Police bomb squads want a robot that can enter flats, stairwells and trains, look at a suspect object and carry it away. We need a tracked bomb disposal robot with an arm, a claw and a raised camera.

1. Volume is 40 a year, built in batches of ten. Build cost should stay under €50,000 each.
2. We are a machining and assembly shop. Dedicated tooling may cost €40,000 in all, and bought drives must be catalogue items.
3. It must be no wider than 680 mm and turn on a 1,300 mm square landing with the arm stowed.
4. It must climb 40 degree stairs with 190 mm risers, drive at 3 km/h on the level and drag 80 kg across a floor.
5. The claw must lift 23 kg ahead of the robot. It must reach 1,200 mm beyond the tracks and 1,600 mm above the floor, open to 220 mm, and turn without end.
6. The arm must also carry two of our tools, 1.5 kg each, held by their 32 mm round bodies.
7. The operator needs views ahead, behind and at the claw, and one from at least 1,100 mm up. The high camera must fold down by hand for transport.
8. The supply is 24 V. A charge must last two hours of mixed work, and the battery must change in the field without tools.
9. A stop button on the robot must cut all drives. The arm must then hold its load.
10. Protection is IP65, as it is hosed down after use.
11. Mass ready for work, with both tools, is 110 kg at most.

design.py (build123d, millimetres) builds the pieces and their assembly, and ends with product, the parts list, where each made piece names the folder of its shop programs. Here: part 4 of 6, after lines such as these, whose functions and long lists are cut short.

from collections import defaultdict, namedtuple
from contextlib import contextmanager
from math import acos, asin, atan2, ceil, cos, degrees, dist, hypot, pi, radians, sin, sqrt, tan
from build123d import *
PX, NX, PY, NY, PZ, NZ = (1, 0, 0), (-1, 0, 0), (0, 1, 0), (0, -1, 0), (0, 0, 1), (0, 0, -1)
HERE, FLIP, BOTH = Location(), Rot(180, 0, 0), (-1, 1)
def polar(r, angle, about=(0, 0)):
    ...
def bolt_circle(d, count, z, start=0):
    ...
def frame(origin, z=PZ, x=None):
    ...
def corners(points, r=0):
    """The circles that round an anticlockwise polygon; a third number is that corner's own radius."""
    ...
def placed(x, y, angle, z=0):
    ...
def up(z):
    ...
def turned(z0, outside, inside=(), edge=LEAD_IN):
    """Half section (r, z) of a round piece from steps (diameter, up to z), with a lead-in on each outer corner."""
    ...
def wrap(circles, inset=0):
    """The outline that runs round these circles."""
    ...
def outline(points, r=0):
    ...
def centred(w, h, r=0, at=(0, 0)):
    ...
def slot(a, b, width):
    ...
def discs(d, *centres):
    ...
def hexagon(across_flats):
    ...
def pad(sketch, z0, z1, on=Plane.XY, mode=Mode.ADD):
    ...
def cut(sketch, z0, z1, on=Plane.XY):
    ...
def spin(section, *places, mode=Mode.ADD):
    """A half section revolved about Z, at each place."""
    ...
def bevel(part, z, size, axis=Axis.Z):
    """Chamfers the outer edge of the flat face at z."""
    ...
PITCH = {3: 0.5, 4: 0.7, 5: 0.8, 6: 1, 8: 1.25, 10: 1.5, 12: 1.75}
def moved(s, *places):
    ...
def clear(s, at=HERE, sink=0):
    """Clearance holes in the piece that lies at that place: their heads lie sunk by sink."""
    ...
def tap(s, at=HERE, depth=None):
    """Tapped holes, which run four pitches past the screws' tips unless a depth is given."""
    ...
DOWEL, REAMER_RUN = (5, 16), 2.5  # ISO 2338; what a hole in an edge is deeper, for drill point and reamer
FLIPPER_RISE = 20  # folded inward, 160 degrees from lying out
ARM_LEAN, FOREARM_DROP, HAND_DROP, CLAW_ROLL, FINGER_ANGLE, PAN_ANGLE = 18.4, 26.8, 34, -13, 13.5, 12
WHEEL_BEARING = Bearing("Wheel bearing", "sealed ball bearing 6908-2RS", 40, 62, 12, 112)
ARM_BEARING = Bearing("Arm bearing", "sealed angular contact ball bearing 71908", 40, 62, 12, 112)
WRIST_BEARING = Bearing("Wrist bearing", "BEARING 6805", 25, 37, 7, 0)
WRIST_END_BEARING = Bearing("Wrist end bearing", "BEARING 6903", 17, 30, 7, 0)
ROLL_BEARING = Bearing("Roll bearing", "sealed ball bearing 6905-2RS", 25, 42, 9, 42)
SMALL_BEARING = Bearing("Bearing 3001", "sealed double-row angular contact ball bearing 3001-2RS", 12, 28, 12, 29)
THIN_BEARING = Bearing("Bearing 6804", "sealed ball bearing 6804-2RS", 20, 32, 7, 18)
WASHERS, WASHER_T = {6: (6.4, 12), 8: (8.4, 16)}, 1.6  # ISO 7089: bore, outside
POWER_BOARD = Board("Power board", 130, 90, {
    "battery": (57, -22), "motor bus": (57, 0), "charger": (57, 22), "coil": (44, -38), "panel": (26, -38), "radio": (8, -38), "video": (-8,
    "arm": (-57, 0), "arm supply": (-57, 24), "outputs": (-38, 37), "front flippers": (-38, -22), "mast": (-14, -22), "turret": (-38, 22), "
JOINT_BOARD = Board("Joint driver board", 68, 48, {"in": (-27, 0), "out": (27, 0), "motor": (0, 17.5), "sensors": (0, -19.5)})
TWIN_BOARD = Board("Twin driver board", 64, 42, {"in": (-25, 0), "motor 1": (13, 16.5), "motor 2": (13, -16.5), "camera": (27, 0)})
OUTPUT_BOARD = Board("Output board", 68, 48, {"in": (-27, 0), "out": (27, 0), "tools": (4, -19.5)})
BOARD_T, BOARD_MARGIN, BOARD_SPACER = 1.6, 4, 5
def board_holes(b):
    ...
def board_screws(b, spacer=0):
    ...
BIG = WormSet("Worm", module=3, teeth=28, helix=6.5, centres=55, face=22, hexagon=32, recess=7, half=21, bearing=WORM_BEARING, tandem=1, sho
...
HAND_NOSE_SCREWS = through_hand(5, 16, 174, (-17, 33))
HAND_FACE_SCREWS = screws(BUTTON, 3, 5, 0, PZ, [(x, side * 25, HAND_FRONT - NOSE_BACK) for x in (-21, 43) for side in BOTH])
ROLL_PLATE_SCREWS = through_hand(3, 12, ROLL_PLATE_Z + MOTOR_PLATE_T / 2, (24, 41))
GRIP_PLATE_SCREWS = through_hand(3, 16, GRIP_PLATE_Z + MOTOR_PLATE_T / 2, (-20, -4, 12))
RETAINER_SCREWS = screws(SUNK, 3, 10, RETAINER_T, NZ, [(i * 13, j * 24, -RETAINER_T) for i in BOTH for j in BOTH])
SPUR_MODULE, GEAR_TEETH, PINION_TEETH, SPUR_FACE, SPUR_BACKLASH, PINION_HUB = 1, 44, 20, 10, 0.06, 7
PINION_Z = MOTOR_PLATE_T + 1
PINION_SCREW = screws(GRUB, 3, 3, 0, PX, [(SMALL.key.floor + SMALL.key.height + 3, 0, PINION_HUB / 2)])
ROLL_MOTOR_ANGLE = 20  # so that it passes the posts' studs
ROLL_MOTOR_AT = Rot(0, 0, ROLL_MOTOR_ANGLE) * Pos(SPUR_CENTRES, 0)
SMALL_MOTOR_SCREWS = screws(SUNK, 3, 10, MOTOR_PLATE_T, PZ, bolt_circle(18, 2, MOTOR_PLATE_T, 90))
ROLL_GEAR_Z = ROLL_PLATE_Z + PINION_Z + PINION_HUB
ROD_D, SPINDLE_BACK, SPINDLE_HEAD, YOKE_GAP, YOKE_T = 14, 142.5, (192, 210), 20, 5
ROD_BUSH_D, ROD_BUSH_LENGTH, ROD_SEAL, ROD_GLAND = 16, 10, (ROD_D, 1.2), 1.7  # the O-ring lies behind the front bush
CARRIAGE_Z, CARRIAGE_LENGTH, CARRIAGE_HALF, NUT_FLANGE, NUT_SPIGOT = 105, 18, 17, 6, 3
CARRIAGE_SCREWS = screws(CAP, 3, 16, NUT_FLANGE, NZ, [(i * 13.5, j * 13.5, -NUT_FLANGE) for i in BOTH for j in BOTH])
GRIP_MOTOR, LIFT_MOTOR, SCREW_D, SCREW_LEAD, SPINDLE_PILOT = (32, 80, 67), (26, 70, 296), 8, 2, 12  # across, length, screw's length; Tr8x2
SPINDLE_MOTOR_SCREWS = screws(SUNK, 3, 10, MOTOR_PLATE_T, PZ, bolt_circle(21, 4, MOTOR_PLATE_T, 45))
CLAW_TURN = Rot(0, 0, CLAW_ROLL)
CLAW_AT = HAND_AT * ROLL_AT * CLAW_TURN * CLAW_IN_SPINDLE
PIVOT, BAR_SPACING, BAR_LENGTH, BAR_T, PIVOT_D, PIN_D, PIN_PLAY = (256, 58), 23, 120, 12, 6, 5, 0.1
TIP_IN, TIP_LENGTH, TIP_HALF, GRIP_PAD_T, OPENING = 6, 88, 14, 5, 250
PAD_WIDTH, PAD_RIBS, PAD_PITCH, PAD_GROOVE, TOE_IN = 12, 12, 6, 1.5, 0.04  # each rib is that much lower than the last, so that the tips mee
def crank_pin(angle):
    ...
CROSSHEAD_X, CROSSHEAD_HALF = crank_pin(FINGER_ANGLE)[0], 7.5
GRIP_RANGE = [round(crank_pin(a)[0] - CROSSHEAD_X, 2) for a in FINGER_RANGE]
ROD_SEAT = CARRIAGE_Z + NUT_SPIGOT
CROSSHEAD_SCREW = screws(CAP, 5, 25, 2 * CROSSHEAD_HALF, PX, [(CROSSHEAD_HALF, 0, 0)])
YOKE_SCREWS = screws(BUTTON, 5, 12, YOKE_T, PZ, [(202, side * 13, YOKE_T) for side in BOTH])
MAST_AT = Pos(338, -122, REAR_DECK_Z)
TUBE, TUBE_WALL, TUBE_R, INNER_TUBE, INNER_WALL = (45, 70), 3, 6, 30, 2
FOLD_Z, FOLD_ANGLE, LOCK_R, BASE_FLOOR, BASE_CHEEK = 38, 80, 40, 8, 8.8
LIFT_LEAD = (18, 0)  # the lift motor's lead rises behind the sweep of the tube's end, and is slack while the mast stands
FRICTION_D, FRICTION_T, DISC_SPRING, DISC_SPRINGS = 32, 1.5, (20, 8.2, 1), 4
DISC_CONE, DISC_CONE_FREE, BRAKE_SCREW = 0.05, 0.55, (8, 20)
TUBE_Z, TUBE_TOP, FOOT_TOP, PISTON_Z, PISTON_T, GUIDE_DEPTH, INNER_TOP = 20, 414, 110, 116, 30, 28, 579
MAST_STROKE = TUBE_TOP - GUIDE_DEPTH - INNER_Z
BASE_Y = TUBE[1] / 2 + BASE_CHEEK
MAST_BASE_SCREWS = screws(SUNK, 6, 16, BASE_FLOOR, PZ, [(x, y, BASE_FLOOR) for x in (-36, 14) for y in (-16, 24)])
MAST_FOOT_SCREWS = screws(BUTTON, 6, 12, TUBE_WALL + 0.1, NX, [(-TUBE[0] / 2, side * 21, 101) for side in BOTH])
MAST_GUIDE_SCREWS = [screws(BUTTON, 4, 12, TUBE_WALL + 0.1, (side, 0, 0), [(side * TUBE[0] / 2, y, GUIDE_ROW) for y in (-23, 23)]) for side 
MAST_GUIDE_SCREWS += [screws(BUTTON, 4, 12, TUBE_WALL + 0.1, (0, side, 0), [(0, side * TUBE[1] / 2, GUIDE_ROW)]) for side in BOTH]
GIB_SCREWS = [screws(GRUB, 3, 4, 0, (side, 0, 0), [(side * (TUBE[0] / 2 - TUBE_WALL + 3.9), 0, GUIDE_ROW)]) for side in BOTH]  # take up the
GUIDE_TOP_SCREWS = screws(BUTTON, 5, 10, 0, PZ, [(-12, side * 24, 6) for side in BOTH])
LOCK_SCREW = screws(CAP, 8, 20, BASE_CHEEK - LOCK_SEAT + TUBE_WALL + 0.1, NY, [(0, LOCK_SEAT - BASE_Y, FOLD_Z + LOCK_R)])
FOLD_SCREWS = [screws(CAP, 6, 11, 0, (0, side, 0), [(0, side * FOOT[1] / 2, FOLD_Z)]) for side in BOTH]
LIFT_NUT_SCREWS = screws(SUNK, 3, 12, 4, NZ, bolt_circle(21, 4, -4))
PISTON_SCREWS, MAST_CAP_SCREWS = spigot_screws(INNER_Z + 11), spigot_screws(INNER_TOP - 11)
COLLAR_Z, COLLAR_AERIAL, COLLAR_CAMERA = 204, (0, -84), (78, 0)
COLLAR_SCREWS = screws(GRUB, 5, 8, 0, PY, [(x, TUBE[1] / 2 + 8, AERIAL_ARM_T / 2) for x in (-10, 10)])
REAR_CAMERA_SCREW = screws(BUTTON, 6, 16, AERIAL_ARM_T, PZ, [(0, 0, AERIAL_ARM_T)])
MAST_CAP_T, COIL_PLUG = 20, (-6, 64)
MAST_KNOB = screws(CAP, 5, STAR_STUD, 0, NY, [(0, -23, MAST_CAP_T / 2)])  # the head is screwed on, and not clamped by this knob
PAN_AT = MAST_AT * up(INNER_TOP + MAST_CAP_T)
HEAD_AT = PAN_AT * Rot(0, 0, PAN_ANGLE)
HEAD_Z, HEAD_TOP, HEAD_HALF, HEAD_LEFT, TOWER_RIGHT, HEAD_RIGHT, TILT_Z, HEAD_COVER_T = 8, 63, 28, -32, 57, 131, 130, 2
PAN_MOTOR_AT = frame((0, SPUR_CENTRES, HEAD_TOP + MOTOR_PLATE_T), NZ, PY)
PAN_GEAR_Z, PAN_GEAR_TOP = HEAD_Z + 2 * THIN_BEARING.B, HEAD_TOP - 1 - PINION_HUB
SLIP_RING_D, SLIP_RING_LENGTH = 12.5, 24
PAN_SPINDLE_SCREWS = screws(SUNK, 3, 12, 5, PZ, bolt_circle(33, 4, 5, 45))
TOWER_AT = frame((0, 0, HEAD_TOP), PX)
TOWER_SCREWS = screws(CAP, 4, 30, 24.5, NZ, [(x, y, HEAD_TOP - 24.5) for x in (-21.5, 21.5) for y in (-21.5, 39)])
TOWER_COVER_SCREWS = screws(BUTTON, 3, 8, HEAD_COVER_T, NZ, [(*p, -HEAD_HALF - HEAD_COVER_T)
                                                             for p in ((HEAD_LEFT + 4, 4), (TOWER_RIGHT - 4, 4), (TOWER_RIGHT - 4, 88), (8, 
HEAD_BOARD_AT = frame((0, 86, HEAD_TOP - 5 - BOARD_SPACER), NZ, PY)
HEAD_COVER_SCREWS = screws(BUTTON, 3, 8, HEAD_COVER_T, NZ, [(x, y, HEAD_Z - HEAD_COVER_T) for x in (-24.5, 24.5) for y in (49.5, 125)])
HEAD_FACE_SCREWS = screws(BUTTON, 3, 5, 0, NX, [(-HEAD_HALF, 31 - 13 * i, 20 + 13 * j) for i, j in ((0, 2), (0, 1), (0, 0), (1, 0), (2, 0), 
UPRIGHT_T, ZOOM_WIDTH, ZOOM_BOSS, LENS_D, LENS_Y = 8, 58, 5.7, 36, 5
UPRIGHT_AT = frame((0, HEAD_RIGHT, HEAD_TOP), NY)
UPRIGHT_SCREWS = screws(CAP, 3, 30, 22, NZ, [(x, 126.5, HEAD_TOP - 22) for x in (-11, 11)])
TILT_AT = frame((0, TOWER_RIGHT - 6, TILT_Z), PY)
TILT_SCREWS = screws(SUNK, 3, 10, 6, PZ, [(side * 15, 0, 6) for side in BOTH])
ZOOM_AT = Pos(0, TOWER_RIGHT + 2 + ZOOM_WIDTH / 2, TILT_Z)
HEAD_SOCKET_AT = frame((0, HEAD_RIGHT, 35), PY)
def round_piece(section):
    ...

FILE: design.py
def make_zoom_window():
    return round_piece(turned(0, [(LENS_D, 2)]))


def make_front_camera():
    with BuildPart() as p:
        pad(centred(48, 48, 4), -22, 0)
        pad(discs(29.8), 0, END_PLATE_T + 1)
        cut(discs(14) + discs(3.5, *bolt_circle(22, 12, 0)), END_PLATE_T - 1, END_PLATE_T + 1)  # lens and infrared lamps
        tap(CAMERA_SCREWS)
    return p.part


def make_rear_camera():
    with BuildPart() as p:
        pad(outline([(-12, 0), (-26, -20), (10, -45), (32, -14), (12, 0)], 2), -20, 20, Plane.XZ)
        cut(discs(24), -3, 2, Plane(frame((21, 0, -29.5), (31, 0, -22))))
        tap(REAR_CAMERA_SCREW)
    return p.part


def make_claw_camera():
    with BuildPart() as p:
        pad(outline([(-48, 0), (46, 0), (46, 44), (-14, 44), (-48, 22)]), -24, 24, Plane.XZ)
        chamfer(p.edges().filter_by_position(Axis.Z, 1, 50), 2)
        cut(discs(18, (0, 20)) + discs(7, (-15, 32), (15, 32)), 43, 46, Plane.YZ)  # lens and lamps
        pad(discs(16, (-8, 14)), 24, 36, Plane.XZ)
        tap(CLAW_CAMERA_SCREWS)
    return p.part

def make_sight():
    with BuildPart() as p:
        pad(centred(62, 60, 4, (0, 30)), -88, 0, Plane.YZ)
        cut(discs(14, (-18, 14), (0, 14), (18, 14)), -2, 0, Plane.YZ)
        tap(SIGHT_SCREWS)
        tap(moved(KNOB_SCREW, *KNOB_AT[1:3]), SIGHT_AT)
    return p.part


def make_tool():
    with BuildPart() as p:
        spin(turned(-TOOL_PLUG, [(12, 0), (40, 22), (42, 75), (TOOL_D, 408), (36, 450)], [(0, 444), (16, 450)], 2))
    return p.part


def make_antenna():
    with BuildPart() as p:
        spin(turned(0, [(26, 70), (30, 80), (22, 257)], edge=1.5))
        tap(ANTENNA_SCREW)
    return p.part


def make_battery():
    with BuildPart() as p:
        pad(centred(*BATTERY[:2], 6), 0, BATTERY[2])
        for z in (0, BATTERY[2]):
            bevel(p, z, 3)
        pad(centred(30, 36, 2, (-65, 0)), BATTERY[2], BATTERY[2] + 16)  # keyed plug
        pad(centred(92, 60, 16, (0, BATTERY[2])) - centred(84, 52, 12, (0, BATTERY[2])), -12, 12, Plane.XZ)  # carrying handle
    return p.part


def make_battery_strap():
    half, top = BATTERY[1] / 2, BATTERY[2]
    loop = corners([(-half, -2 * TRAY_T), (half, -2 * TRAY_T), (half, top), (-half, top)], 3)
    with BuildPart() as p:
        pad(wrap(loop, -STRAP_T) - wrap(loop), -STRAP_WIDTH / 2, STRAP_WIDTH / 2, Plane.YZ)
        pad(centred(STRAP_WIDTH + 7, 38, 3, (0, -48)), top, top + 11)  # cam buckle
    return p.part


def make_wall_unit(u):
    with BuildPart() as p:
        pad(centred(u.length + 24, u.height, 4), 0, 3)
        pad(centred(u.length, u.height - 2, 4), 3, u.depth)
        pad(centred(u.length - 24, 12, 1, (0, u.height / 2)), u.depth - 14, u.depth - 2)  # row of keyed sockets, which face the lid
        clear(unit_screws(u))
    return p.part


def make_loudspeaker():
    with BuildPart() as p:
        pad(centred(50, 50, 4), -11, 0)
        spin([(0, -5), (6, -5), (20, 0), (0, 0)], mode=Mode.SUBTRACT)
        tap(SPEAKER_SCREWS)
    return p.part


def make_vent_plug():
    return round_piece(turned(-10, [(SOCKET_HOLE, 0), (17, 6)], [(6, 3), (0, 6)]))


def make_contactor():
    with BuildPart() as p:
        pad(slot((0, -28), (0, 28), 16), 0, 4)
        pad(discs(40), 0, 52)
        pad(discs(8, (0, -10), (0, 10)), 52, 62)
        clear(CONTACTOR_SCREWS)
    return p.part


def make_fuse_holder():
    with BuildPart() as p:
        pad(slot((0, -28), (0, 28), 16), 0, 4)
        pad(centred(22, 40, 3), 0, 22)
        pad(discs(8, (0, -12), (0, 12)), 22, 30)
        clear(CONTACTOR_SCREWS)
    return p.part


def make_binding_post():
    return round_piece(turned(-12, [(3, -9), (POST_HOLE, 0), (14, 5), (9, 9), (13, 22)]))


def make_socket():
    return round_piece(turned(-SOCKET_TAIL, [(SOCKET_HOLE, 0), (18, 5), (15, 12), (18, 30), (11, 42)]))


def make_antenna_socket():
    return round_piece(turned(-TNC_TAIL, [(TNC_D, 0), (18, 3), (11, 10), (15, 26), (9, 42)]))


def make_antenna_socket_nut():
    with BuildPart() as p:
        pad(hexagon(16) - discs(TNC_D), 0, 3)
    return p.part


def make_angled_socket():
    with BuildPart() as p:
        spin(turned(-SOCKET_TAIL, [(SOCKET_HOLE, 0), (18, 4), (15, 19)]))
        pad(discs(11, (0, 11)), 0, 24, Plane.YZ)
    return p.part


def make_power_switch():
    return round_piece(turned(-30, [(17, -12), (SWITCH_HOLE, 0), (25, 4), (16, 8)]))


def make_key_switch():
    with BuildPart() as p:
        spin(turned(-30, [(17, -12), (SWITCH_HOLE, 0), (24, 6)]))
        pad(centred(18, 3, 1), 6, 22)
    return p.part


def make_stop_button():
    return round_piece(turned(-30, [(17, -12), (SWITCH_HOLE, 0), (24, 4), (14, 8), (26, 15)], edge=1))


# ================================================================ putting it together

places, bodies = defaultdict(list), defaultdict(list)
joins, joints, couples, loops, drives, order = [], [], [], [], [], []
benches, screw_sizes = [order], {}


def spot(at, *point):
    return [round(v, 3) for v in (at * Pos(*point or (0, 0, 0))).position]


def aim(at, way):
    return [round(v, 6) for v in (at * Pos(*way)).position - at.position]


def new(name, body, at):
    places[name].append(at)
    bodies[body].append(f"{name}-{len(places[name])}")
    return bodies[body][-1]


def step(names, at, way, travel):
    """One step of the order. The way in is a direction or a list of moves in that frame, or a word for what is fitted in place."""
    how = {} if way is None else {"in_place": way} if isinstance(way, str) else {"path": [aim(at, w) for w in way]} if isinstance(way, list) else {"from": aim(at, way),
                                                                                                                                                   "travel": travel}
    benches[-1].append({"put": names, **how})


def put(name, body, at, way=None, travel=60, **held):
    copy = new(name, body, at)
    step([copy], at, way, travel)
    joins.extend([copy, other, how] for how, other in held.items())
    return copy


def put_unit(names, on, at, way, travel=60):
    parts = [new(name, body, at) for name, body in zip(names, on)]
    step(parts, at, way, travel)
    return parts


def drive_in(sets, body, at=HERE, sunk=0):
    for s in sets if isinstance(sets, list) else [sets]:
        name = f"{s.kind} M{s.d}x{s.length}"
        screw_sizes[name] = s
        step([new(name, body, at * one) for one in s.seats], at * s.seats[0], PZ, s.length + sunk + 2)


@contextmanager
def bench(name, at, way, travel=100):
    """What is put within is built aside, and then comes as one."""
    benches.append([])
    yield
    steps = benches.pop()
    benches[-1].append({"group": name, "steps": steps})
    step([f"@{name}"], at, way, travel)


def put_bearing(b, inner, outer, at, way, housing=None, shaft=None, travel=60):
    rings = put_unit([f"{b.name} inner ring", f"{b.name} outer ring"], [inner, outer], at, way, travel)
    joins.extend([one, other, "press"] for one, other in zip(rings, (shaft, housing)) if other)
    return rings[0]


def press(shaft, *rings):
    joins.extend([one, shaft, "press"] for one in rings)


def dowels(spots, body, at, into, way=PZ):
    for one in spots:
        put("Dowel", body, at * one * up(-DOWEL[1] / 2), way, DOWEL[1] + 4, press=into)


def circlip(d, body, at, way, shaft):
    put(f"Circlip {d}", body, at, way, 12, snap=shaft)


def joint(name, on, moves, at, axis=PZ, kind="hinge", **more):
    joints.append({"name": name, "type": kind, "on": on, "moves": moves, "at": spot(at), "axis": aim(at, axis), **more})


def driven(name, by, rated, peak, speed, brake=True):
    drives.append({"joint": name, "by": by, "rated": rated, "peak": peak, "speed": speed, "brake": brake})


def fit_board(b, body, at, spacer=0):
    if spacer:
        step([new("Board spacer", body, at * Pos(*hole, -spacer)) for hole in board_holes(b)], at, PZ, 60)
    put(b.name, body, at, PZ)
    drive_in(board_screws(b, spacer), body, at)


def fit_angle_sensor(g, body, at):
    put("Angle sensor", body, at * sensor_at(g), NZ, 40)
    drive_in(SENSOR_SCREWS, body, at * sensor_at(g))


def fit_worm_drive(name, g, at, wall, carrier, wheel_body, motor, sense, way=NZ, clutch=False, washers=False):
    """The worm with its bearings, gearmotor and wheel is built on the bench, greased, and pinned and screwed to the wall."""
    rotor, axis = f"{name} worm", at * worm_at(g)
    stack, fixings = [k * g.bearing.B for k in range(g.tandem)], at * up(-WASHER_T) if washers else at
    for dowel in ear_dowels(g):
        put(f"{g.name} block dowel", carrier, fixings * Pos(*dowel, g.half - g.dowel[1] / 2), NZ, 40, press=wall)
    if not clutch:
        fit_angle_sensor(g, carrier, at)
    with bench(f"{name} drive", at, way, 70):
        block = put(f"{g.name} block", carrier, at)
        far = [put_bearing(g.bearing, rotor, carrier, axis * up(z - worm_end(g)), PZ, block, travel=100) for z in stack]
        screw = put(g.name, rotor, axis, PZ, 100)
        press(screw, *far)
        for z in stack:
            put_bearing(g.bearing, rotor, carrier, axis * up(g.shoulder + z), PZ, block, screw)
        by = put_unit([motor, f"{motor} shaft"], [carrier, rotor], at * motor_at(g), PZ)  # shims under its pilot set the bearings' play
        drive_in(motor_screws(g), carrier, at * motor_at(g))
        wheel = put(f"{g.name} wheel", wheel_body, at, NX)
        if clutch:
            circlip(30, wheel_body, at * up(HEXAGON_END), PZ, put("Slip clutch", wheel_body, at, NZ))
        else:
            put(f"{g.name} sensor ring", wheel_body, at * up(g.face / 2), PZ, glue=wheel)
    if washers:  # they keep the screws' tips, like the dowels', below the turret's turning ring
        step([new(f"Washer M{g.bolt[0]}", carrier, at * one) for one in ear_screws(g).seats], at, NZ, 10)
    drive_in(ear_screws(g), carrier, fixings)
    joint(rotor, carrier, rotor, axis)
    couples.append({"follows": rotor, "drive": name, "ratio": sense * g.teeth, "between": [screw, wheel], "unit": True})
    return by


def fit_pinion_motor(name, motor, carrier, at, turn, way=NZ):
    rotor = f"{name} pinion"
    by = [new(motor, carrier, at), new(f"{motor} shaft", rotor, at * Rot(0, 0, turn))]
    step(by, at, way, 30)
    drive_in(SMALL_MOTOR_SCREWS, carrier, at)
    pinion = put("Pinion", rotor, at * placed(0, 0, turn, PINION_Z), PZ, 30)
    drive_in(PINION_SCREW, rotor, at * placed(0, 0, turn, PINION_Z))
    joint(rotor, carrier, rotor, at)
    return by, pinion


def fit_tow_bar(plate):
    at = plate * TOW_AT
    put("Tow bar", "hull", at, PY)
    drive_in([TOW_SCREWS, TOW_FACE_SCREWS], "hull", at)
    for side in BOTH:
        put("Tow eye", "hull", at * placed(side * TOW_EYE[0], TOW_EYE[1], -45, TOW_T), PZ, 16)


SIDE_NAME, END_NAME = {LEFT: "left", RIGHT: "right"}, {FRONT: "front", REAR: "rear"}


def wheel_joint(side, end):
    return f"{SIDE_NAME[side]} track" if end == REAR else f"{SIDE_NAME[side]} front wheel"


def stub_axle(side, end):
    return f"Stub axle-{2 + side + (end + 1) // 2}"


def build_hull():
    # The hull's seams, the arm's halves and the screwed covers close on a film of liquid gasket, which has no piece here
    put("Nose plate", "hull", NOSE_AT)
    put("Front camera", "hull", CAMERA_AT, NZ)
    drive_in(CAMERA_SCREWS, "hull", CAMERA_AT)
    for side in BOTH:
        put("Bumper", "hull", BUMPER_AT[side], NX)
        drive_in([BUMPER_SCREW, BUMPER_STUD[side]], "hull", BUMPER_AT[side])
    fit_tow_bar(NOSE_AT)
    for side in BOTH:
        put(f"Hull side {SIDE_NAME[side]}", "hull", SIDE_AT[side], (0, 0, -side))
        drive_in(NOSE_SCREWS[side], "hull")
    with bench("tail", TAIL_AT, PZ):
        put("Tail plate", "hull", TAIL_AT)
        fit_tow_bar(TAIL_AT)
        put("Socket", "hull", CHARGE_PORT_AT, PZ)
        put("Vent plug", "hull", VENT_AT, PZ)
        put("Stop button", "hull", STOP_BUTTON_AT, PZ)
        for side in BOTH:
            put("Handle bracket", "hull", HANDLE_AT[side], PX)
            drive_in(HANDLE_FOOT_SCREWS, "hull", HANDLE_AT[side])
        put("Handle bar", "hull", HANDLE_AT[RIGHT] * Pos(*HANDLE_END, HANDLE_Y + HANDLE_T / 2), PY)
        for side in BOTH:
            drive_in(HANDLE_SCREW[side], "hull", HANDLE_AT[side])
    for side in BOTH:
        dowels(HULL_DOWELS[side], "hull", HERE, f"Hull side {SIDE_NAME[side]}-1")
        drive_in(TAIL_SCREWS[side], "hull")
        for end in BOTH:
            at = axle_at(side, end) * up(HULL_Y)
            with bench(f"{SIDE_NAME[side]} {END_NAME[end]} axle", at, PZ):
                axle = put("Stub axle", "hull", at)
                put("Shaft bush", "hull", at * up(-8), NZ, press=axle)
                put("Shaft bush", "hull", at * up(AXLE_END - SEAL_LENGTH - BUSH_LENGTH), PZ, press=axle)
            drive_in(AXLE_SCREWS, "hull", at)
    drive_in(SIDE_SCREWS, "hull")
    for side in (RIGHT, LEFT):
        at, rotor = TRACK_MOTOR_AT[side], f"{SIDE_NAME[side]} track motor"
        by = [new("Track motor", "hull", at), new("Track motor shaft", rotor, at)]
        step(by, HERE, [(0, -side * 40, 0), (0, 0, 220)], 0)
        drive_in(TRACK_MOTOR_SCREWS, "hull", at)
        put("Motor sprocket", rotor, at * up(CHAIN_Y - INNER_Y), PZ)
        circlip(TRACK_MOTOR_SHAFT, rotor, at * up(CHAIN_Y - INNER_Y + SPROCKET_HUB), PZ, by[1])
        joint(rotor, "hull", rotor, at)
        driven(wheel_joint(side, REAR), by, 54, 100, 450)  # 1.3 N m x 16 x 3 x 0.87, from 3600 rpm
    for end in BOTH:
        at, name = FLIPPER_DRIVE_AT[end], f"{END_NAME[end]} flippers"
        joint(name, "hull", name, at, NZ, range=[FLIPPER_RISE - 220, FLIPPER_RISE - 10])
        fit_angle_sensor(BIG, "hull", FLIPPER_SENSOR_AT[end])
        by = fit_worm_drive(name, BIG, at, f"Hull side {SIDE_NAME[end]}-1", "hull", name, "Flipper motor", -1, [(0, 0, -28), (160, 0, 0)], clutch=True)
        driven(name, by, 260, CLUTCH_TORQUE, 10)  # 0.18 N m x 140 x 0.75 x 28 x 0.5, from 7000 rpm
        middle = at * CLUTCH_KEY_AT * up(BIG.half - INNER_Y)
        put("Flipper code ring", name, FLIPPER_SENSOR_AT[end], NZ, 30)
        put("Flipper shaft", name, middle, PZ, 600)  # it pushes out the mandrel on which clutch and code ring wait
        put("Clutch key", name, middle * up(CLUTCH_KEY_END - CLUTCH_KEY_LENGTH), [(0, 0, -CLUTCH_KEY_LENGTH - 4), (30, 0, 0)])
        drive_in(CLUTCH_SCREW, name, at)
        drive_in(CODE_HUB_SCREW, name, FLIPPER_SENSOR_AT[end])
        for side in BOTH:  # a sleeve takes each lip over the key seats
            put("Shaft seal", "hull", axle_at(side, end) * up(HULL_Y + AXLE_END - SEAL_LENGTH), PZ, press=stub_axle(side, end))
    for u in WALL_UNITS[LEFT] + WALL_UNITS[RIGHT]:
        put(u.name, "hull", u.at, PZ)
        drive_in(unit_screws(u), "hull", u.at)
    with bench("tray", HERE, NZ, 120):
        tray = put("Electronics tray", "hull", TRAY_AT)
        for b, at in TRAY_BOARDS:
            for hole in board_holes(b):
                put("Standoff", "hull", at * Pos(*hole, -STANDOFF_LENGTH), NZ, 15, press=tray)
            fit_board(b, "hull", at)
        for one in CRADLE_SCREWS.seats + moved(CONTACTOR_SCREWS, CONTACTOR_AT, *FUSE_AT).seats:
            put("Clinch nut", "hull", Pos(one.position.X, one.position.Y, TRAY_Z - TRAY_T) * FLIP, PZ, 15, press=tray)
        for name, at in zip(("Contactor", "Fuse holder", "Fuse holder"), (CONTACTOR_AT, *FUSE_AT)):
            put(name, "hull", at, PZ)
            drive_in(CONTACTOR_SCREWS, "hull", at)
        put("Battery cradle", "hull", CRADLE_AT, PY)
        for at in BATTERY_GUIDE_AT:
            put("Battery guide", "hull", at, PY)
        drive_in(CRADLE_SCREWS, "hull")
    drive_in(list(TRAY_SCREWS.values()), "hull")
    put("Belly", "hull", BELLY_AT, NY, 100)
    drive_in(list(BELLY_SCREWS.values()), "hull")
    for plate in (NOSE_AT, TAIL_AT):
        drive_in(LIP_SCREWS, "hull", plate)


def build_running_gear(side):
    run, name, inner_discs = RUN[side], SIDE_NAME[side], {}
    wheel_at = {end: axle_at(side, end, NOTCH_ANGLE) for end in BOTH}
    for end, at in wheel_at.items():
        wheel, middle, axle = wheel_joint(side, end), at * up(WHEEL_Y), stub_axle(side, end)
        with bench(f"{wheel} hub", at, PZ, 140):
            hub = put("Wheel hub", wheel, middle)
            inner_discs[end] = put("Wheel disc", wheel, at * DISC_AT[-1], PZ)
            if end == REAR:
                chain_wheel = put("Chain wheel", wheel, axle_at(side, end, NOTCH_ANGLE + CHAIN_INDEX[side] * 360 / SPOKES) * up(CHAIN_Y), NZ)
            drive_in(CHAIN_WHEEL_SCREWS if end == REAR else DISC_SCREWS, wheel, at * DISC_AT[-1])
            put_bearing(WHEEL_BEARING, "hull", wheel, middle * up(-BEARING_Y), PZ, hub, axle, 90)
            put("Hub spacer", wheel, middle, PZ, 90)
            put_bearing(WHEEL_BEARING, "hull", wheel, middle * up(BEARING_Y - WHEEL_BEARING.B), PZ, hub, axle)
        circlip(40, "hull", middle * up(BEARING_Y), PZ, axle)
        joint(wheel, "hull", wheel, middle, (0, 0, -side))
    chain = put("Chain", "hull", CHAIN_AT[side] * up(CHAIN_Y), "opened")
    couples.append({"follows": f"{name} track motor", "drive": wheel_joint(side, REAR), "between": [f"Motor sprocket-{1 if side == RIGHT else 2}", chain_wheel], "belt": chain})
    put("Chain shoe", "hull", CHAIN_AT[side] * CHAIN_SHOE_AT, PX, 25)
    drive_in(CHAIN_SHOE_SCREW, "hull", CHAIN_AT[side] * CHAIN_SHOE_AT)
    put("Jack block", "hull", run * JACK_AT, PX, 130)
    drive_in([JACK_BLOCK_SCREWS, JACK_SCREW], "hull", run * JACK_AT)
    rail = run * RAIL_AT
    with bench(f"{name} rail", rail, PZ, 130):
        put("Rail spine", "hull", rail * SPINE_AT)
        put("Rail runner", "hull", rail * RUNNER_AT[-1], PZ)
        drive_in(RUNNER_SCREWS, "hull", rail * RUNNER_AT[-1])
        for strut in STRUT_AT:
            put("Rail strut", "hull", rail * strut, PY)
            drive_in(STRUT_FOOT_SCREW, "hull", rail * strut)
    drive_in(moved(STRUT_SCREW, *STRUT_AT), "hull", rail)
    with bench(f"{name} tensioner", run, PZ, 130):
        put("Tensioner bracket", "hull", run * TENSIONER_AT)
        put("Tensioner shoe", "hull", run * SHOE_AT, PY)
        drive_in(SHOE_SCREWS, "hull", run * TENSIONER_AT)
    drive_in(TENSIONER_SCREWS, "hull", run * TENSIONER_AT)
    with bench(f"{name} track with horns", run, PZ, 130):
        cord = put("Track cord", "hull", run * up(WHEEL_Y))
        track = put("Track", "hull", run * up(WHEEL_Y), PZ, 130, overmould=cord)
        for horn in HORN_PLACES:
            put("Guide horn", "hull", run * up(WHEEL_Y) * horn, PZ, 100)
            drive_in(HORN_SCREWS, "hull", run * up(WHEEL_Y) * horn)
    put("Rail runner", "hull", rail * RUNNER_AT[1], PZ)
    drive_in(RUNNER_SCREWS, "hull", rail * RUNNER_AT[1])
    outer_discs = {}
    for end, at in wheel_at.items():
        outer_discs[end] = put("Wheel disc", wheel_joint(side, end), at * DISC_AT[1], PZ)
        drive_in(DISC_SCREWS, wheel_joint(side, end), at * DISC_AT[1])
    for pair in (inner_discs, outer_discs):  # the track's ribs lie in the notches of both
        couples.append({"follows": wheel_joint(side, FRONT), "drive": wheel_joint(side, REAR), "between": [pair[FRONT], pair[REAR]], "belt": track})


def build_flipper(side, end):
    at, pulley_at = axle_at(side, end, 180 - FLIPPER_RISE), axle_at(side, end, NOTCH_ANGLE) * up(BELT_Y)
    pair, wheel, roller = f"{END_NAME[end]} flippers", wheel_joint(side, end), f"{SIDE_NAME[side]} {END_NAME[end]} roller"
    hand, tip = HERE if side == end else FLIP, at * Pos(FLIPPER_LENGTH, 0, BELT_Y)
    eccentric = tip * Rot(0, 0, 0 if side == end else 180)
    put("Thrust washer", pair, at * up(PLATE_Y - FLIPPER_HUB_LENGTH - THRUST_WASHER_T), PZ)
    for angle in (0, 180):
        put("Flipper key", pair, at * placed(0, 0, angle, SHAFT_HALF - HUB_KEY_LENGTH), [(8, 0, 0), (0, 0, 40)])
    pulley = put("Flipper wheel", wheel, pulley_at, PZ)
    drive_in(FLIPPER_WHEEL_SCREWS, wheel, pulley_at)
    put("Flange ring", wheel, pulley_at * up(LANE), PZ)
    drive_in(FLANGE_SCREWS, wheel, pulley_at * up(LANE))
    with bench(f"{SIDE_NAME[side]} {END_NAME[end]} flipper", at, PZ):
        put("Flipper plate", pair, at * up(PLATE_Y + PLATE_T / 2) * hand)
        put("Flipper hub", pair, at * up(PLATE_Y), NZ)
        drive_in(FLIPPER_HUB_SCREWS, pair, at * up(PLATE_Y))
        with bench(roller, at, NZ):
            idler = put("Tip roller", roller, tip)
            outboard, inboard = tip * up(ROLLER_HALF - THIN_BEARING.B), tip * up(TIP_SEAT + THIN_BEARING.B) * FLIP
            inner = put_bearing(THIN_BEARING, pair, roller, outboard, PZ, idler)
            axle = put("Tip axle", pair, eccentric, PZ)  # a tube backs the inner ring through the open bore
            press(axle, inner)
            put_bearing(THIN_BEARING, pair, roller, inboard, PZ, idler, axle)  # pressed by both rings, with roller and axle on a stepped anvil
            circlip(20, pair, tip * up(TIP_SEAT) * FLIP, PZ, axle)
        drive_in(TIP_SCREW, pair, eccentric, TIP_SINK)
    put("End washer", pair, at * up(SHAFT_HALF), PZ)
    drive_in(END_SCREW, pair, at)
    belt = put("Flipper belt", pair, at * up(BELT_Y) * (FLIP if side == end else HERE), "wound")  # an endless belt, looped on before the roller is screwed fast
    joint(roller, pair, roller, tip, (0, 0, -side))
    couples.append({"follows": roller, "drive": wheel, "between": [idler, pulley], "belt": belt})  # the roller is smooth, and idles on the teeth's tips


def build_claw():
    crosshead = CLAW_AT * Pos(CROSSHEAD_X, 0)
    put("Crosshead", "push rod", crosshead, PX)
    drive_in(CROSSHEAD_SCREW, "push rod", crosshead)
    joint("push rod", "claw", "push rod", crosshead, PX, "slide", range=GRIP_RANGE)
    loops.append({"between": ["carriage", "push rod"], "at": spot(CLAW_AT, ROD_SEAT + SMALL_BEARING.B / 2, 0), "axis": aim(CLAW_AT, PX)})
    for turn in (HERE, FLIP):
        put("Claw yoke", "claw", CLAW_AT * turn * up(YOKE_GAP / 2), PZ)
        drive_in(YOKE_SCREWS, "claw", CLAW_AT * turn * up(YOKE_GAP / 2))
    for name, turn in (("left", HERE), ("right", FLIP)):
        half, inner, outer, tip = CLAW_AT * turn, f"{name} inner bar", f"{name} outer bar", f"{name} fingertip"
        tip_at = half * Pos(*polar(BAR_LENGTH, FINGER_ANGLE, PIVOT))
        for body, piece, y in ((inner, "Inner bar", 0), (outer, "Outer bar", BAR_SPACING)):
            pivot = half * Pos(PIVOT[0], PIVOT[1] + y)
            bar = new(piece, body, pivot * Rot(0, 0, FINGER_ANGLE))
            step([bar], half, PY if y else PX, 60)
            put("Claw pivot screw", "claw", pivot * turn * up(-YOKE_GAP / 2 - YOKE_T), PZ)
            put("Lock nut", "claw", pivot * turn * FLIP * up(YOKE_GAP / 2 + YOKE_T), PZ, 20)
            joint(body, "claw", body, pivot)
            if body == inner:
                put("Crank pin", inner, half * Pos(*crank_pin(FINGER_ANGLE), -9), PZ, 30, press=bar)
        fingertip = put("Fingertip", tip, tip_at, PX)
        for z in (0, PAD_WIDTH):
            put("Grip pad", tip, tip_at * Pos(0, -TIP_IN, z) * FLIP, PY, 30, glue=fingertip)
        for y in (0, BAR_SPACING):
            put("Fingertip pin", tip, tip_at * Pos(0, y, -TIP_HALF), PZ, 40, press=fingertip)
        joint(tip, inner, tip, tip_at)
        loops.append({"between": [outer, tip], "at": spot(tip_at, 0, BAR_SPACING), "axis": aim(half, PZ)})
        loops.append({"between": ["push rod", inner], "type": "slot", "at": spot(half, *crank_pin(FINGER_ANGLE)), "axis": aim(half, PZ), "along": aim(half, PY)})

def build_hand():
    at = HAND_AT * ROLL_AT
    rolled, carriage = at * CLAW_TURN, at * up(CARRIAGE_Z)
    put("Hand housing", "hand", HAND_AT)
    shaft = put("Wrist shaft", "hand", HAND_AT * WRIST_SHAFT_AT, NZ, 140)
    drive_in(WRIST_SHAFT_SCREWS, "hand", HAND_AT * WRIST_SHAFT_AT)
    put("Hand guard", "hand", HAND_AT, PZ)
    drive_in(GUARD_SCREWS, "hand", HAND_AT)
    joint("claw roll", "hand", "claw", at * up(NOSE_BACK))
    joint("grip", "hand", "carriage", carriage, PZ, "slide", range=GRIP_RANGE)
    with bench("claw spindle", at, PX):
        nose = put("Hand nose", "hand", at * up(NOSE_BACK))
        drive_in(HAND_FACE_SCREWS, "hand", at * up(NOSE_BACK))
        front = put_bearing(ROLL_BEARING, "claw", "hand", at * up(HAND_FRONT - NOSE_LIP - ROLL_BEARING.B), NZ, nose)
        spindle = put("Roll spindle", "claw", rolled, PZ)  # a tube backs the inner ring through the open bore
        press(spindle, front)
        put("Roll spacer", "hand", at * up(NOSE_BACK + ROLL_BEARING.B), NZ)
        put_bearing(ROLL_BEARING, "claw", "hand", at * up(NOSE_BACK), NZ, nose, spindle)  # pressed by both rings, with nose and spindle on a stepped anvil
        put("Bearing retainer", "hand", at * up(NOSE_BACK), NZ)
        drive_in(RETAINER_SCREWS, "hand", at * up(NOSE_BACK))
        put("Rod seal", "claw", at * up(SPINDLE_HEAD[1] - ROD_BUSH_LENGTH - ROD_GLAND / 2), PZ, 20)
        for z, way in ((SPINDLE_BACK, NZ), (SPINDLE_HEAD[1] - ROD_BUSH_LENGTH, PZ)):
            put("Rod bush", "claw", at * up(z), way, 20, press=spindle)
        put("Roll key", "claw", rolled * up(ROLL_GEAR_Z + 1), [(3, 0, 0), (0, 0, -30)])
        gear = put("Roll gear", "claw", rolled * up(ROLL_GEAR_Z), NZ)
        circlip(25, "claw", rolled * up(ROLL_GEAR_Z) * FLIP, PZ, spindle)
        with bench("push rod", at, NZ, 110):
            rod = put("Push rod", "push rod", rolled)
            slider = put("Grip carriage", "carriage", carriage, NZ)
            put_bearing(SMALL_BEARING, "push rod", "carriage", at * up(ROD_SEAT), NZ, slider, rod)
            circlip(12, "push rod", at * up(ROD_SEAT) * FLIP, PZ, rod)
            nut = put("Grip nut", "carriage", carriage, NZ)
            drive_in(CARRIAGE_SCREWS, "carriage", carriage)
        with bench("grip motor", at, NZ):
            put("Grip motor plate", "hand", at * up(GRIP_PLATE_Z))
            by = put_unit(["Grip motor", "Grip screw"], ["hand", "grip screw"], at * up(GRIP_PLATE_Z), NZ, 80)
            drive_in(SPINDLE_MOTOR_SCREWS, "hand", at * up(GRIP_PLATE_Z))
    drive_in(HAND_NOSE_SCREWS + GRIP_PLATE_SCREWS, "hand", at)
    joint("grip screw", "hand", "grip screw", at * up(GRIP_PLATE_Z))
    couples.append({"follows": "grip screw", "drive": "grip", "ratio": -360 / SCREW_LEAD, "between": [by[1], nut], "unit": True})
    driven("grip", by, 1600, 2000, 6, False)  # 1.5 N m at 180 rpm on Tr8x2, which locks itself: 215 N at the tips when shut, 260 N at 100 open
    with bench("roll motor", at, PX):
        put("Roll motor plate", "hand", at * up(ROLL_PLATE_Z))
        by, pinion = fit_pinion_motor("roll", "Roll motor", "hand", at * ROLL_MOTOR_AT * up(ROLL_PLATE_Z), (180 + (ROLL_MOTOR_ANGLE - CLAW_ROLL) * GEAR_TEETH) / PINION_TEETH)
    drive_in(ROLL_PLATE_SCREWS, "hand", at)
    couples.append({"follows": "roll pinion", "drive": "claw roll", "ratio": -GEAR_TEETH / PINION_TEETH, "between": [pinion, gear]})
    driven("claw roll", by, 14, 17, 39)  # 0.02 N m x 560 x 0.6 x 2.2 x 0.95, from 8000 rpm
    with bench("hand cover", HAND_AT, NZ):
        put("Hand cover", "hand", HAND_AT)
        put("Claw camera", "hand", HAND_AT * CLAW_CAMERA_AT, PZ)
        drive_in(CLAW_CAMERA_SCREWS, "hand", HAND_AT * CLAW_CAMERA_AT)
        for colour, post in zip(("Red", "Black"), HAND_POSTS):
            put(f"{colour} binding post", "hand", HAND_AT * post, PZ)
        fit_board(TWIN_BOARD, "hand", HAND_AT * HAND_BOARD_AT, BOARD_SPACER)
    drive_in(HAND_COVER_SCREWS, "hand", HAND_AT)
    build_claw()
    return shaft


def build_forearm():
    at, wrist = FOREARM_AT, FOREARM_AT * Pos(*WRIST)
    case = put("Forearm", "forearm", at)
    put("Grommet", "forearm", at * Pos(*LOOM_HOLE, BAY_FLOOR), PZ, 80, press=case)
    put("Angled socket", "forearm", at * SIGHT_PLUG_AT, PZ)
    drive_in([LASHING_SCREW, FOREARM_FACE_SCREWS], "forearm", at)
    dowels(ELBOW_DOWELS[LEFT] + ELBOW_DOWELS[RIGHT] + FOREARM_COVER_DOWELS, "forearm", at, case)
    for clip in CLIP_AT:
        put("Wire clip", "forearm", at * clip, PY)
        drive_in(CLIP_SCREW, "forearm", at * clip)
    fit_board(JOINT_BOARD, "forearm", at * WRIST_BOARD_AT, BOARD_SPACER)
    inner = put_bearing(WRIST_BEARING, "hand", "forearm", wrist * up(WRIST_BEARING_Z), NZ, case)
    put("Wrist seal", "forearm", wrist * up(WRIST_BEARING_Z) * FLIP, PZ, press=case)
    joint("wrist", "forearm", "hand", wrist * up(WRIST_Z), range=[round(HAND_DROP - FOREARM_DROP + end * 110) for end in BOTH])
    with bench("hand", at, NZ):
        shaft = build_hand()
    press(shaft, inner)
    driven("wrist", fit_worm_drive("wrist", SMALL, at * WRIST_DRIVE_AT, case, "forearm", "hand", "Wrist motor", -1),
           104, 130, 11)  # 0.085 N m x 150 x 0.7 x 28 x 0.42, from 8000 rpm
    put("Wrist spacer", "hand", wrist * up(WRIST_Z + SMALL.face / 2), PZ)
    with bench("forearm cover", at, PZ):
        cover = put("Forearm cover", "forearm", at)
        fit_board(OUTPUT_BOARD, "forearm", at * TOOL_BOARD_AT, BOARD_SPACER)
    drive_in(FOREARM_COVER_SCREWS, "forearm", at)
    put_bearing(WRIST_END_BEARING, "hand", "forearm", wrist * up(FOREARM_RIGHT - WRIST_END_BEARING.B), PZ, cover, shaft)
    circlip(17, "hand", wrist * up(FOREARM_RIGHT), PZ, shaft)
    put("Grommet", "forearm", at * Pos(*WRIST_LOOM_HOLE, FOREARM_RIGHT), PZ, press=cover)
    put("Wrist cap", "forearm", at, PZ)
    drive_in(WRIST_CAP_SCREWS, "forearm", at)
    put("Mount post", "forearm", at, PZ)
    drive_in(MOUNT_POST_SCREWS, "forearm", at, 22)


def build_arm():
    axes = [ARM_AT * at for at in ARM_DRIVE_AT]
    forks = [("shoulder", "turret", SHOULDER_AT), ("elbow", "forearm", FOREARM_AT)]
    folded = 90 - FOREARM_DROP + ARM_LEAN - 20
    joint("turret", "hull", "turret", TURRET_AT, range=[-TURRET_SWING, TURRET_SWING])
    joint("shoulder", "turret", "upper arm", SHOULDER_AT, NZ, range=[round(end - 90 - ARM_LEAN, 1) for end in (0, 200)])
    joint("elbow", "upper arm", "forearm", FOREARM_AT, range=[round(end - folded, 1) for end in (0, 260)])
    half = put("Upper arm right", "upper arm", ARM_AT)
    for dowel in ARM_DOWELS:
        put("Arm dowel", "upper arm", ARM_AT * Pos(*dowel, -DOWEL[1] / 2), NZ, press=half)
    # The shoulder's driver limits its current to the gearhead's 37 N m, which keeps the worm set within its 520 N m.
    ratings = [("Shoulder motor", (510, 518, 5.5)), ("Elbow motor", (320, 420, 8.5))]  # 0.18 N m x 270 or 170, x 0.75 x 28 x 0.5, from 7000 rpm
    for at, (name, fork, fork_at), (motor, rating) in zip(axes, forks, ratings):
        inner = put_bearing(ARM_BEARING, fork, "upper arm", at * up(TONGUE - ARM_BEARING.B), PZ, half)
        with bench(f"{name} stub", at, PZ):
            put(f"{name.capitalize()} cheek right", fork, fork_at)
            stub = put("Wheel stub", fork, at, PZ, 80)
            drive_in(STUB_SCREWS, fork, at)
        press(stub, inner)
        driven(name, fit_worm_drive(name, BIG, at, half, "upper arm", fork, motor, 1), *rating)
        circlip(NOSE_D, fork, at * up(HEXAGON_START) * FLIP, PZ, stub)
    with bench("forearm", FOREARM_AT, NZ, 160):
        build_forearm()
    drive_in(ELBOW_CHEEK_SCREWS[RIGHT], "forearm", FOREARM_AT)
    with bench("left arm half", ARM_AT, NZ):  # the trunnions are pressed in while an anvil reaches the inner rings from the open side
        half = put("Upper arm left", "upper arm", ARM_AT)
        for name, fork, at in forks:
            inner = put_bearing(ARM_BEARING, fork, "upper arm", at * up(-TONGUE), NZ, half)
            with bench(f"{name} trunnion", at, NZ):
                put(f"{name.capitalize()} cheek left", fork, at)
                press(put("Trunnion", fork, at, NZ), inner)
                drive_in(TRUNNION_SCREWS, fork, at)
                put("Shim ring", fork, at * up(-TONGUE - SHIM_T), PZ, 20)
    drive_in(ARM_SCREWS, "upper arm", ARM_AT)
    drive_in(ELBOW_CHEEK_SCREWS[LEFT], "forearm", FOREARM_AT)
    put("Grease plug", "upper arm", ARM_AT * GREASE_PLUG_AT, PZ)
    for side in BOTH:
        with bench(f"{SIDE_NAME[side]} arm cover", ARM_AT, (0, 0, side)):
            put(f"Arm cover {SIDE_NAME[side]}", "upper arm", ARM_AT)
            fit_board(JOINT_BOARD, "upper arm", ARM_AT * ARM_BOARD_AT[side])
        drive_in(ARM_COVER_SCREWS[side], "upper arm", ARM_AT)
    put("Grommet", "forearm", FOREARM_AT * Pos(*LOOM_HOLE, -TRUNNION_FACE) * FLIP, PZ, press="Elbow cheek left-1")
    for name, way, s in (("Elbow cover", NZ, ELBOW_COVER_SCREWS), ("Elbow plate", PZ, ELBOW_PLATE_SCREWS)):
        put(name, "forearm", FOREARM_AT, way)
        drive_in(s, "forearm", FOREARM_AT)
    with bench("turret disc", TURRET_AT, NZ):
        disc = put("Turret disc", "turret", TURRET_AT)
        put("Turret dowel", "turret", TURRET_AT * TURRET_DOWEL_AT, NZ, 40, press=disc)
        shaft = put("Turret shaft", "turret", TURRET_DRIVE_AT, NZ)
        drive_in(TURRET_SHAFT_SCREWS, "turret", TURRET_AT)
        put("Turret bung", "turret", TURRET_AT * up(RING_Z - 3), PZ, 40, press=shaft)
        put("Loom cover", "turret", TURRET_AT, PZ, 20, glue=disc)  # bedded in sealant
        dowels(CHEEK_DOWELS[RIGHT], "turret", SHOULDER_AT, disc)
    dowels(CHEEK_DOWELS[LEFT], "turret", SHOULDER_AT, disc)
    drive_in(list(CHEEK_SCREWS.values()), "turret", SHOULDER_AT)
    for name, way, s in (("Shoulder cover", NZ, SHOULDER_COVER_SCREWS), ("Shoulder cap", PZ, SHOULDER_CAP_SCREWS), ("Cap plate", PZ, CAP_PLATE_SCREWS)):
        put(name, "turret", SHOULDER_AT, way)
        drive_in(s, "turret", SHOULDER_AT)
    rings = put_unit(["Turret ring inner", "Turret ring outer"], ["hull", "turret"], TURRET_AT, NZ, 70)
    drive_in(RING_OUTER_SCREWS, "turret", TURRET_AT)
    put("Turret seal", "turret", TURRET_AT * up(TURRET_GAP / 2), NZ, press=rings[1])  # it is stretched on
    deck = put("Front deck", "hull", TURRET_AT, NZ)
    drive_in(RING_INNER_SCREWS, "hull", TURRET_AT)
    put("Turret stop pin", "hull", TURRET_AT * Pos(0, STOP_R, -DECK_T), NZ, 40, press=deck)
    driven("turret", fit_worm_drive("turret", BIG, TURRET_DRIVE_AT, deck, "hull", "turret", "Turret motor", 1, washers=True),
           80, 160, 20)  # 0.1 N m x 74 x 0.8 x 28 x 0.5, from 7000 rpm
    circlip(NOSE_D, "turret", TURRET_DRIVE_AT * up(HEXAGON_START) * FLIP, PZ, shaft)


def build_tool_mount():
    at = FOREARM_AT
    with bench("tool mount", at, PZ):
        put("Mount plate", "forearm", at)
        drive_in(MOUNT_SPARE_SCREWS, "forearm", at)
        for saddle in SADDLE_AT:
            put("Tool saddle", "forearm", at * saddle, PY)
            drive_in(SADDLE_SCREWS, "forearm", at * saddle)
        put("Sight", "forearm", at * SIGHT_AT, PZ)
        drive_in(SIGHT_SCREWS, "forearm", at * SIGHT_AT)
        for knob in KNOB_AT[::3]:
            put("Guide rod", "forearm", at * knob, PZ, 250)
        for saddle in SADDLE_AT:
            drive_in(GUIDE_SCREWS, "forearm", at * saddle)
        for colour, knob in zip(("Red", "Red", "Gold", "Gold"), KNOB_AT):
            put(f"{colour} knob", "forearm", at * knob, PZ)
            drive_in(KNOB_SCREW, "forearm", at * knob)
    drive_in([MOUNT_BOLT, MOUNT_SCREW], "forearm", at)
    put("Mount tie", "forearm", at * TIE_AT, PZ)
    drive_in([TIE_POST_SCREWS, TIE_PLATE_SCREWS], "forearm", at * TIE_AT)
    tools = [put("Tool", "forearm", at * place, PY) for place in TOOL_AT]
    for saddle in SADDLE_AT:
        clamp = put("Tool clamp", "forearm", at * saddle, PY)
        drive_in(CLAMP_SCREWS, "forearm", at * saddle)
        joins.extend([tool, clamp, "clamp"] for tool in tools)


def build_head():
    spindle = put("Pan spindle", "inner mast", PAN_AT, PZ)
    drive_in(PAN_SPINDLE_SCREWS, "inner mast", PAN_AT)
    joint("camera pan", "inner mast", "head", HEAD_AT * up(HEAD_Z))
    with bench("head base", HEAD_AT, PZ):
        base = put("Head base", "head", HEAD_AT)
        drive_in(HEAD_FACE_SCREWS, "head", HEAD_AT)
        for z in (HEAD_Z + THIN_BEARING.B, HEAD_Z):
            put_bearing(THIN_BEARING, "inner mast", "head", HEAD_AT * up(z), NZ, base, spindle)
        fit_board(TWIN_BOARD, "head", HEAD_AT * HEAD_BOARD_AT, BOARD_SPACER)
        put("Angled socket", "head", HEAD_AT * HEAD_SOCKET_AT * Rot(0, 0, -90), PZ)
    gear = put("Pan gear", "inner mast", HEAD_AT * placed(0, 0, 90, PAN_GEAR_Z), PZ, press=spindle)
    put("Slip ring", "inner mast", PAN_AT * up(PAN_GEAR_TOP - 9 - SLIP_RING_LENGTH), PZ, glue=spindle)
    with bench("head tower", HEAD_AT, PZ):
        put("Head tower", "head", HEAD_AT * TOWER_AT)
        by, pinion = fit_pinion_motor("pan", "Pan motor", "head", HEAD_AT * PAN_MOTOR_AT, 180 / PINION_TEETH, [(0, 0, -25), (0, -60, 0)])
        servo = put_unit(["Tilt servo", "Tilt servo shaft"], ["head", "camera"], HEAD_AT * TILT_AT, [(0, 0, -19), (-60, 0, 0)])
        drive_in(TILT_SCREWS, "head", HEAD_AT * TILT_AT)
        put("Tower cover", "head", HEAD_AT * TOWER_AT, NZ)
        drive_in(TOWER_COVER_SCREWS, "head", HEAD_AT * TOWER_AT)
    drive_in([TOWER_SCREWS._replace(seats=[one]) for one in TOWER_SCREWS.seats], "head", HEAD_AT, 60)
    couples.append({"follows": "pan pinion", "drive": "camera pan", "ratio": -GEAR_TEETH / PINION_TEETH, "between": [pinion, gear]})
    driven("camera pan", by, 1.5, 3, 60, False)
    camera = put("Zoom camera", "camera", HEAD_AT * ZOOM_AT, PY)
    put("Zoom window", "camera", HEAD_AT * ZOOM_AT * frame((-52, LENS_Y, 0), NX), PZ, glue=camera)  # the camera is sold with it
    put("Head upright", "head", HEAD_AT * UPRIGHT_AT, NZ)
    drive_in(UPRIGHT_SCREWS, "head", HEAD_AT, 34)
    put("Tilt pivot screw", "camera", HEAD_AT * ZOOM_AT * frame((0, ZOOM_WIDTH / 2 - 1.8, 0), PY), PZ)
    put("Head cover", "head", HEAD_AT, PY, 100)
    drive_in(HEAD_COVER_SCREWS, "head", HEAD_AT)
    joint("camera tilt", "head", "camera", HEAD_AT * TILT_AT, range=[-90, 90])
    driven("camera tilt", servo, 1.5, 3, 60, False)

def build_mast():
    at, collar, piston = MAST_AT, MAST_AT * up(COLLAR_Z), MAST_AT * up(PISTON_Z)
    put("Mast base", "hull", at, PZ)
    drive_in(MAST_BASE_SCREWS, "hull", at)
    joint("mast fold", "hull", "mast", at * up(FOLD_Z), NY, range=[0, FOLD_ANGLE], after={"mast lock": 3 * 360, "camera pan": 180 - PAN_ANGLE},
          holds_by=["Wing screw-1", "Mast base-1"])
    joint("mast lock", "mast", "wing screw", at * LOCK_SCREW.seats[0], PZ, "screw", pitch=PITCH[8], range=[0, 9 * 360], comes_out=True)
    joint("mast lift", "mast", "inner mast", piston, PZ, "slide", range=[0, MAST_STROKE])
    with bench("mast", at, PZ):
        put("Mast foot", "mast", at)
        by = put_unit(["Lift motor", "Lift screw"], ["mast", "lift screw"], at * up(FOOT_TOP - MOTOR_PLATE_T), NZ, 400)
        drive_in(SPINDLE_MOTOR_SCREWS, "mast", at * up(FOOT_TOP - MOTOR_PLATE_T))
        with bench("inner mast", at, PZ, 320):
            put("Mast piston", "inner mast", piston)
            nut = put("Lift nut", "inner mast", piston, NZ)
            drive_in(LIFT_NUT_SCREWS, "inner mast", piston)
            put("Inner tube", "inner mast", at, PZ)
            drive_in(PISTON_SCREWS, "inner mast", at)
        tube = put("Mast tube", "mast", at, NZ, 420)
        put("Friction washer", "mast", at * frame((0, TUBE[1] / 2, FOLD_Z), PY), PZ, glue=tube)
        drive_in(MAST_FOOT_SCREWS, "mast", at)
        put("Mast collar", "mast", collar, PZ, 400)
        drive_in(COLLAR_SCREWS, "mast", collar)
        put("Mast guide", "mast", at * up(TUBE_TOP), PZ, 220)
        drive_in(GUIDE_TOP_SCREWS, "mast", at * up(TUBE_TOP))
        drive_in(MAST_GUIDE_SCREWS + GIB_SCREWS, "mast", at)
        put("Antenna", "mast", collar * Pos(*COLLAR_AERIAL, AERIAL_ARM_T), PZ)
        drive_in(ANTENNA_SCREW, "mast", collar * Pos(*COLLAR_AERIAL, AERIAL_ARM_T))
        put("Rear camera", "mast", collar * Pos(*COLLAR_CAMERA), NZ)
        drive_in(REAR_CAMERA_SCREW, "mast", collar * Pos(*COLLAR_CAMERA))
        put("Mast cap", "inner mast", at * up(INNER_TOP), PZ)
        drive_in(MAST_CAP_SCREWS, "inner mast", at)
        put("Star knob", "inner mast", at * up(INNER_TOP) * MAST_KNOB.seats[0], PZ, 20)
        put("Socket", "inner mast", at * Pos(*COIL_PLUG, INNER_TOP) * FLIP, PZ)
        build_head()
    put("Washer M8", "hull", at * frame((0, BASE_Y - WASHER_T, FOLD_Z), PY), PZ, 10)
    rims = at * frame((0, BASE_Y + DISC_SPRINGS * DISC_SPRING[2] + DISC_CONE, FOLD_Z), PY)
    for k in reversed(range(DISC_SPRINGS)):
        put("Disc spring", "mast", rims * FLIP * up(k * DISC_SPRING[2]), NZ, 10)
    for k in range(DISC_SPRINGS):
        put("Disc spring", "mast", rims * up(k * DISC_SPRING[2]), PZ, 10)
    for name, s in zip(("Mast pivot screw", "Mast brake screw"), FOLD_SCREWS):
        put(name, "mast", at * s.seats[0], PZ, 30)
    put("Wing screw", "wing screw", at * LOCK_SCREW.seats[0], PZ, 30)
    joint("lift screw", "mast", "lift screw", at * up(FOOT_TOP))
    couples.append({"follows": "lift screw", "drive": "mast lift", "ratio": -360 / SCREW_LEAD, "between": [by[1], nut], "unit": True})
    driven("mast lift", by, 150, 300, 25, False)  # 0.14 N m at 750 rpm on Tr8x2, which locks itself


def build_lid():
    with bench("lid", HERE, LID_WAY, 60):
        put("Lid frame", "lid", LID_AT)
        for at in LID_TONGUE_AT:
            put("Lid tongue", "lid", LID_AT * at, NY)
            drive_in(LID_TONGUE_SCREWS, "lid", LID_AT * at)
        put("Lid", "lid", LID_AT, PZ)
        drive_in(LID_SCREWS, "lid", LID_AT)
    knob = put("Lid knob", "lid knob", LID_AT * LID_KNOB.seats[0], PZ, 30)
    undone = ceil(LID_KNOB.length / PITCH[LID_KNOB.d]) * 360
    joint("lid knob", "hull", "lid knob", LID_AT * LID_KNOB.seats[0], PZ, "screw", pitch=PITCH[LID_KNOB.d], range=[0, undone], comes_out=True)
    joint("lid", "hull", "lid", LID_AT, LID_WAY, "slide", range=[0, LID_DRAW], comes_out=True, after={"lid knob": undone}, holds_by="hand")


def build_robot():
    build_hull()
    with bench("arm on its deck", HERE, PZ, 120):
        build_arm()
    for side in BOTH:
        drive_in(DECK_SCREWS[side], "hull")
        drive_in(BUMPER_TOP_SCREW, "hull", BUMPER_AT[side])
    put("Step plate", "hull", STEP_AT, PY)
    drive_in(list(STEP_SCREWS.values()), "hull")
    with bench("rear deck", HERE, PZ):
        deck = put("Rear deck", "hull", REAR_DECK_AT)
        put("Mast bung", "hull", MAST_AT * Pos(*LIFT_LEAD, -REAR_DECK_T), PZ, 20, press=deck)
        put("Cross bar", "hull", REAR_DECK_AT, NZ)
        drive_in(CROSS_BAR_SCREWS, "hull")
        put("Lid catch", "hull", CATCH_AT, NZ)
        drive_in(CATCH_SCREWS, "hull", CATCH_AT)
        for colour, at in zip(("Red", "Black", "Black", "Red"), POSTS):
            put(f"{colour} binding post", "hull", at, PZ)
        for name, at in (("Power switch", POWER_SWITCH_AT), ("Key switch", KEY_SWITCH_AT), *zip(("Socket", "Antenna socket", "Angled socket", "Antenna socket"), DECK_SOCKETS)):
            put(name, "hull", at, PZ)
        for at in DECK_SOCKETS[1::2]:
            put("Antenna socket nut", "hull", at * up(-REAR_DECK_T) * FLIP, PZ, 20)
        fit_board(OUTPUT_BOARD, "hull", DECK_BOARD_AT, BOARD_SPACER)
        put("Aerial post", "hull", AERIAL_POST_AT, PZ)
        drive_in(AERIAL_POST_SCREW, "hull", AERIAL_POST_AT)
        arm = AERIAL_POST_AT * up(AERIAL_POST_HEIGHT)
        put("Aerial arm", "hull", arm, PZ)
        put("Star knob", "hull", arm * AERIAL_KNOB_AT * AERIAL_KNOB.seats[0], PZ, 20)
        put("Antenna", "hull", arm * Pos(AERIAL_REACH, 0, AERIAL_ARM_T), PZ)
        drive_in(ANTENNA_SCREW, "hull", arm * Pos(AERIAL_REACH, 0, AERIAL_ARM_T))
    drive_in(list(REAR_DECK_SCREWS.values()), "hull")
    with bench("tail cover", HERE, [(0, 0, 16), (14, 0, 14), (0, 0, 100)]):
        put("Tail cover", "hull", TAIL_COVER_AT)
        put("Loudspeaker", "hull", TAIL_COVER_AT, NZ)
        drive_in(SPEAKER_SCREWS, "hull", TAIL_COVER_AT)
    drive_in(list(TAIL_COVER_SCREWS.values()), "hull")
    build_mast()
    for side in BOTH:
        build_running_gear(side)
        for end in BOTH:
            build_flipper(side, end)
    build_tool_mount()
    battery = put("Battery", "hull", BATTERY_AT, PZ, 280)
    put("Battery strap", "hull", BATTERY_AT, "tied", tie=battery)
    put("Lid gasket", "hull", GASKET_AT, PZ, glue="Step plate-1")  # self-adhesive
    build_lid()


# ================================================================ materials, finishes and what is bought

AL, AL_STRONG, AL_SHEET, AL_PROFILE = "aluminium 6061-T6", "aluminium 7075-T6", "aluminium 5052-H32", "aluminium 6063-T6"
BLACK, GOLD, RED, BLACK_PLASTIC, BLACK_RUBBER = "#2b2a30 anodised", "#d9a832 anodised", "#b8202e anodised", "#222226 plastic", "black rubber"
MADE = {
    (AL, BLACK): ["Hull side left", "Hull side right", "Nose plate", "Tail plate", "Step plate", "Front deck", "Lid",
                  "Rear deck", "Cross bar", "Tail cover", "Bumper", "Handle bracket",
                  "Handle bar", "Aerial post", "Aerial arm", "Wheel hub", "Hub spacer", "Rail spine", "Tensioner bracket", "Jack block", "Flipper wheel",
                  "Flange ring", "Turret disc", "Shoulder cheek left", "Shoulder cheek right", "Shoulder cover", "Shoulder cap", "Arm cover left",
                  "Arm cover right", "Elbow cheek left", "Elbow cheek right", "Elbow cover", "Elbow plate", "Forearm", "Forearm cover", "Wrist cap", "Mount post", "Mount plate", "Mount tie",
                  "Tool saddle", "Tool clamp", "Hand housing", "Hand cover", "Hand guard", "Hand nose", "Bearing retainer", "Roll spacer", "Wrist spacer", "Roll motor plate",
                  "Grip motor plate", "Grip carriage", "Mast base", "Mast foot", "Mast collar", "Mast cap", "Head base", "Head cover", "Head tower", "Tower cover", "Head upright",
                  "Lid frame", "Loom cover", "Cap plate"],
    (AL_STRONG, BLACK): ["Tow bar", "Stub axle", "Chain wheel", "Flipper plate", "Flipper hub", "Flipper shaft",
                         "End washer", "Rail strut", "Upper arm left", "Upper arm right",
                         "Worm block", "Wrist worm block", "Trunnion", "Claw yoke", "Inner bar", "Outer bar", "Crosshead"],
    (AL_STRONG, GOLD): ["Fingertip"],
    (AL, GOLD): ["Gold knob"],
    (AL, RED): ["Red knob"],
    (AL_SHEET, BLACK): ["Belly", "Electronics tray", "Battery cradle", "Battery guide"],
    (AL_PROFILE, BLACK): ["Guide horn", "Mast tube", "Inner tube"],
    ("stainless steel 304", "stainless steel"): ["Wire clip", "Lid tongue", "Lid catch"],
    ("stainless steel 303", "stainless steel"): ["Tip axle", "Pan spindle", "Push rod"],
    (AL_STRONG, "aluminium"): ["Guide rod"],
    ("steel C45", "blackened steel"): ["Motor sprocket"],
    ("alloy steel 42CrMo4", "blackened steel"): ["Turret shaft", "Wheel stub", "Wrist shaft", "Roll spindle", "Roll gear", "Pinion"],
    ("brass C360", "brass"): ["Pan gear"],
    ("acetal (POM)", BLACK_PLASTIC): ["Wheel disc", "Rail runner", "Tensioner shoe", "Chain shoe", "Tip roller", "Mast piston", "Mast guide"],
    ("rubber NR", BLACK_RUBBER): ["Track", "Grip pad"],
    ("foam", BLACK_RUBBER): ["Lid gasket"],  # closed-cell EPDM
    ("FR4", "green plastic"): [POWER_BOARD.name, JOINT_BOARD.name, TWIN_BOARD.name, OUTPUT_BOARD.name],
}
MATERIAL = {name: material for (material, _), names in MADE.items() for name in names}


def tapped(s, at=HERE, depth=None):
    end = s.grip + depth if depth else s.length + 4 * PITCH[s.d]
    return [{"male": False, "d": s.d, "pitch": PITCH[s.d], "from": spot(one, 0, 0, -s.grip), "to": spot(one, 0, 0, -end)} for one in moved(s, at.inverse()).seats]


def stud(d, length, pitch=None):
    return [{"male": True, "d": d, "pitch": pitch or PITCH[d], "from": [0, 0, 0], "to": [0, 0, -length]}]
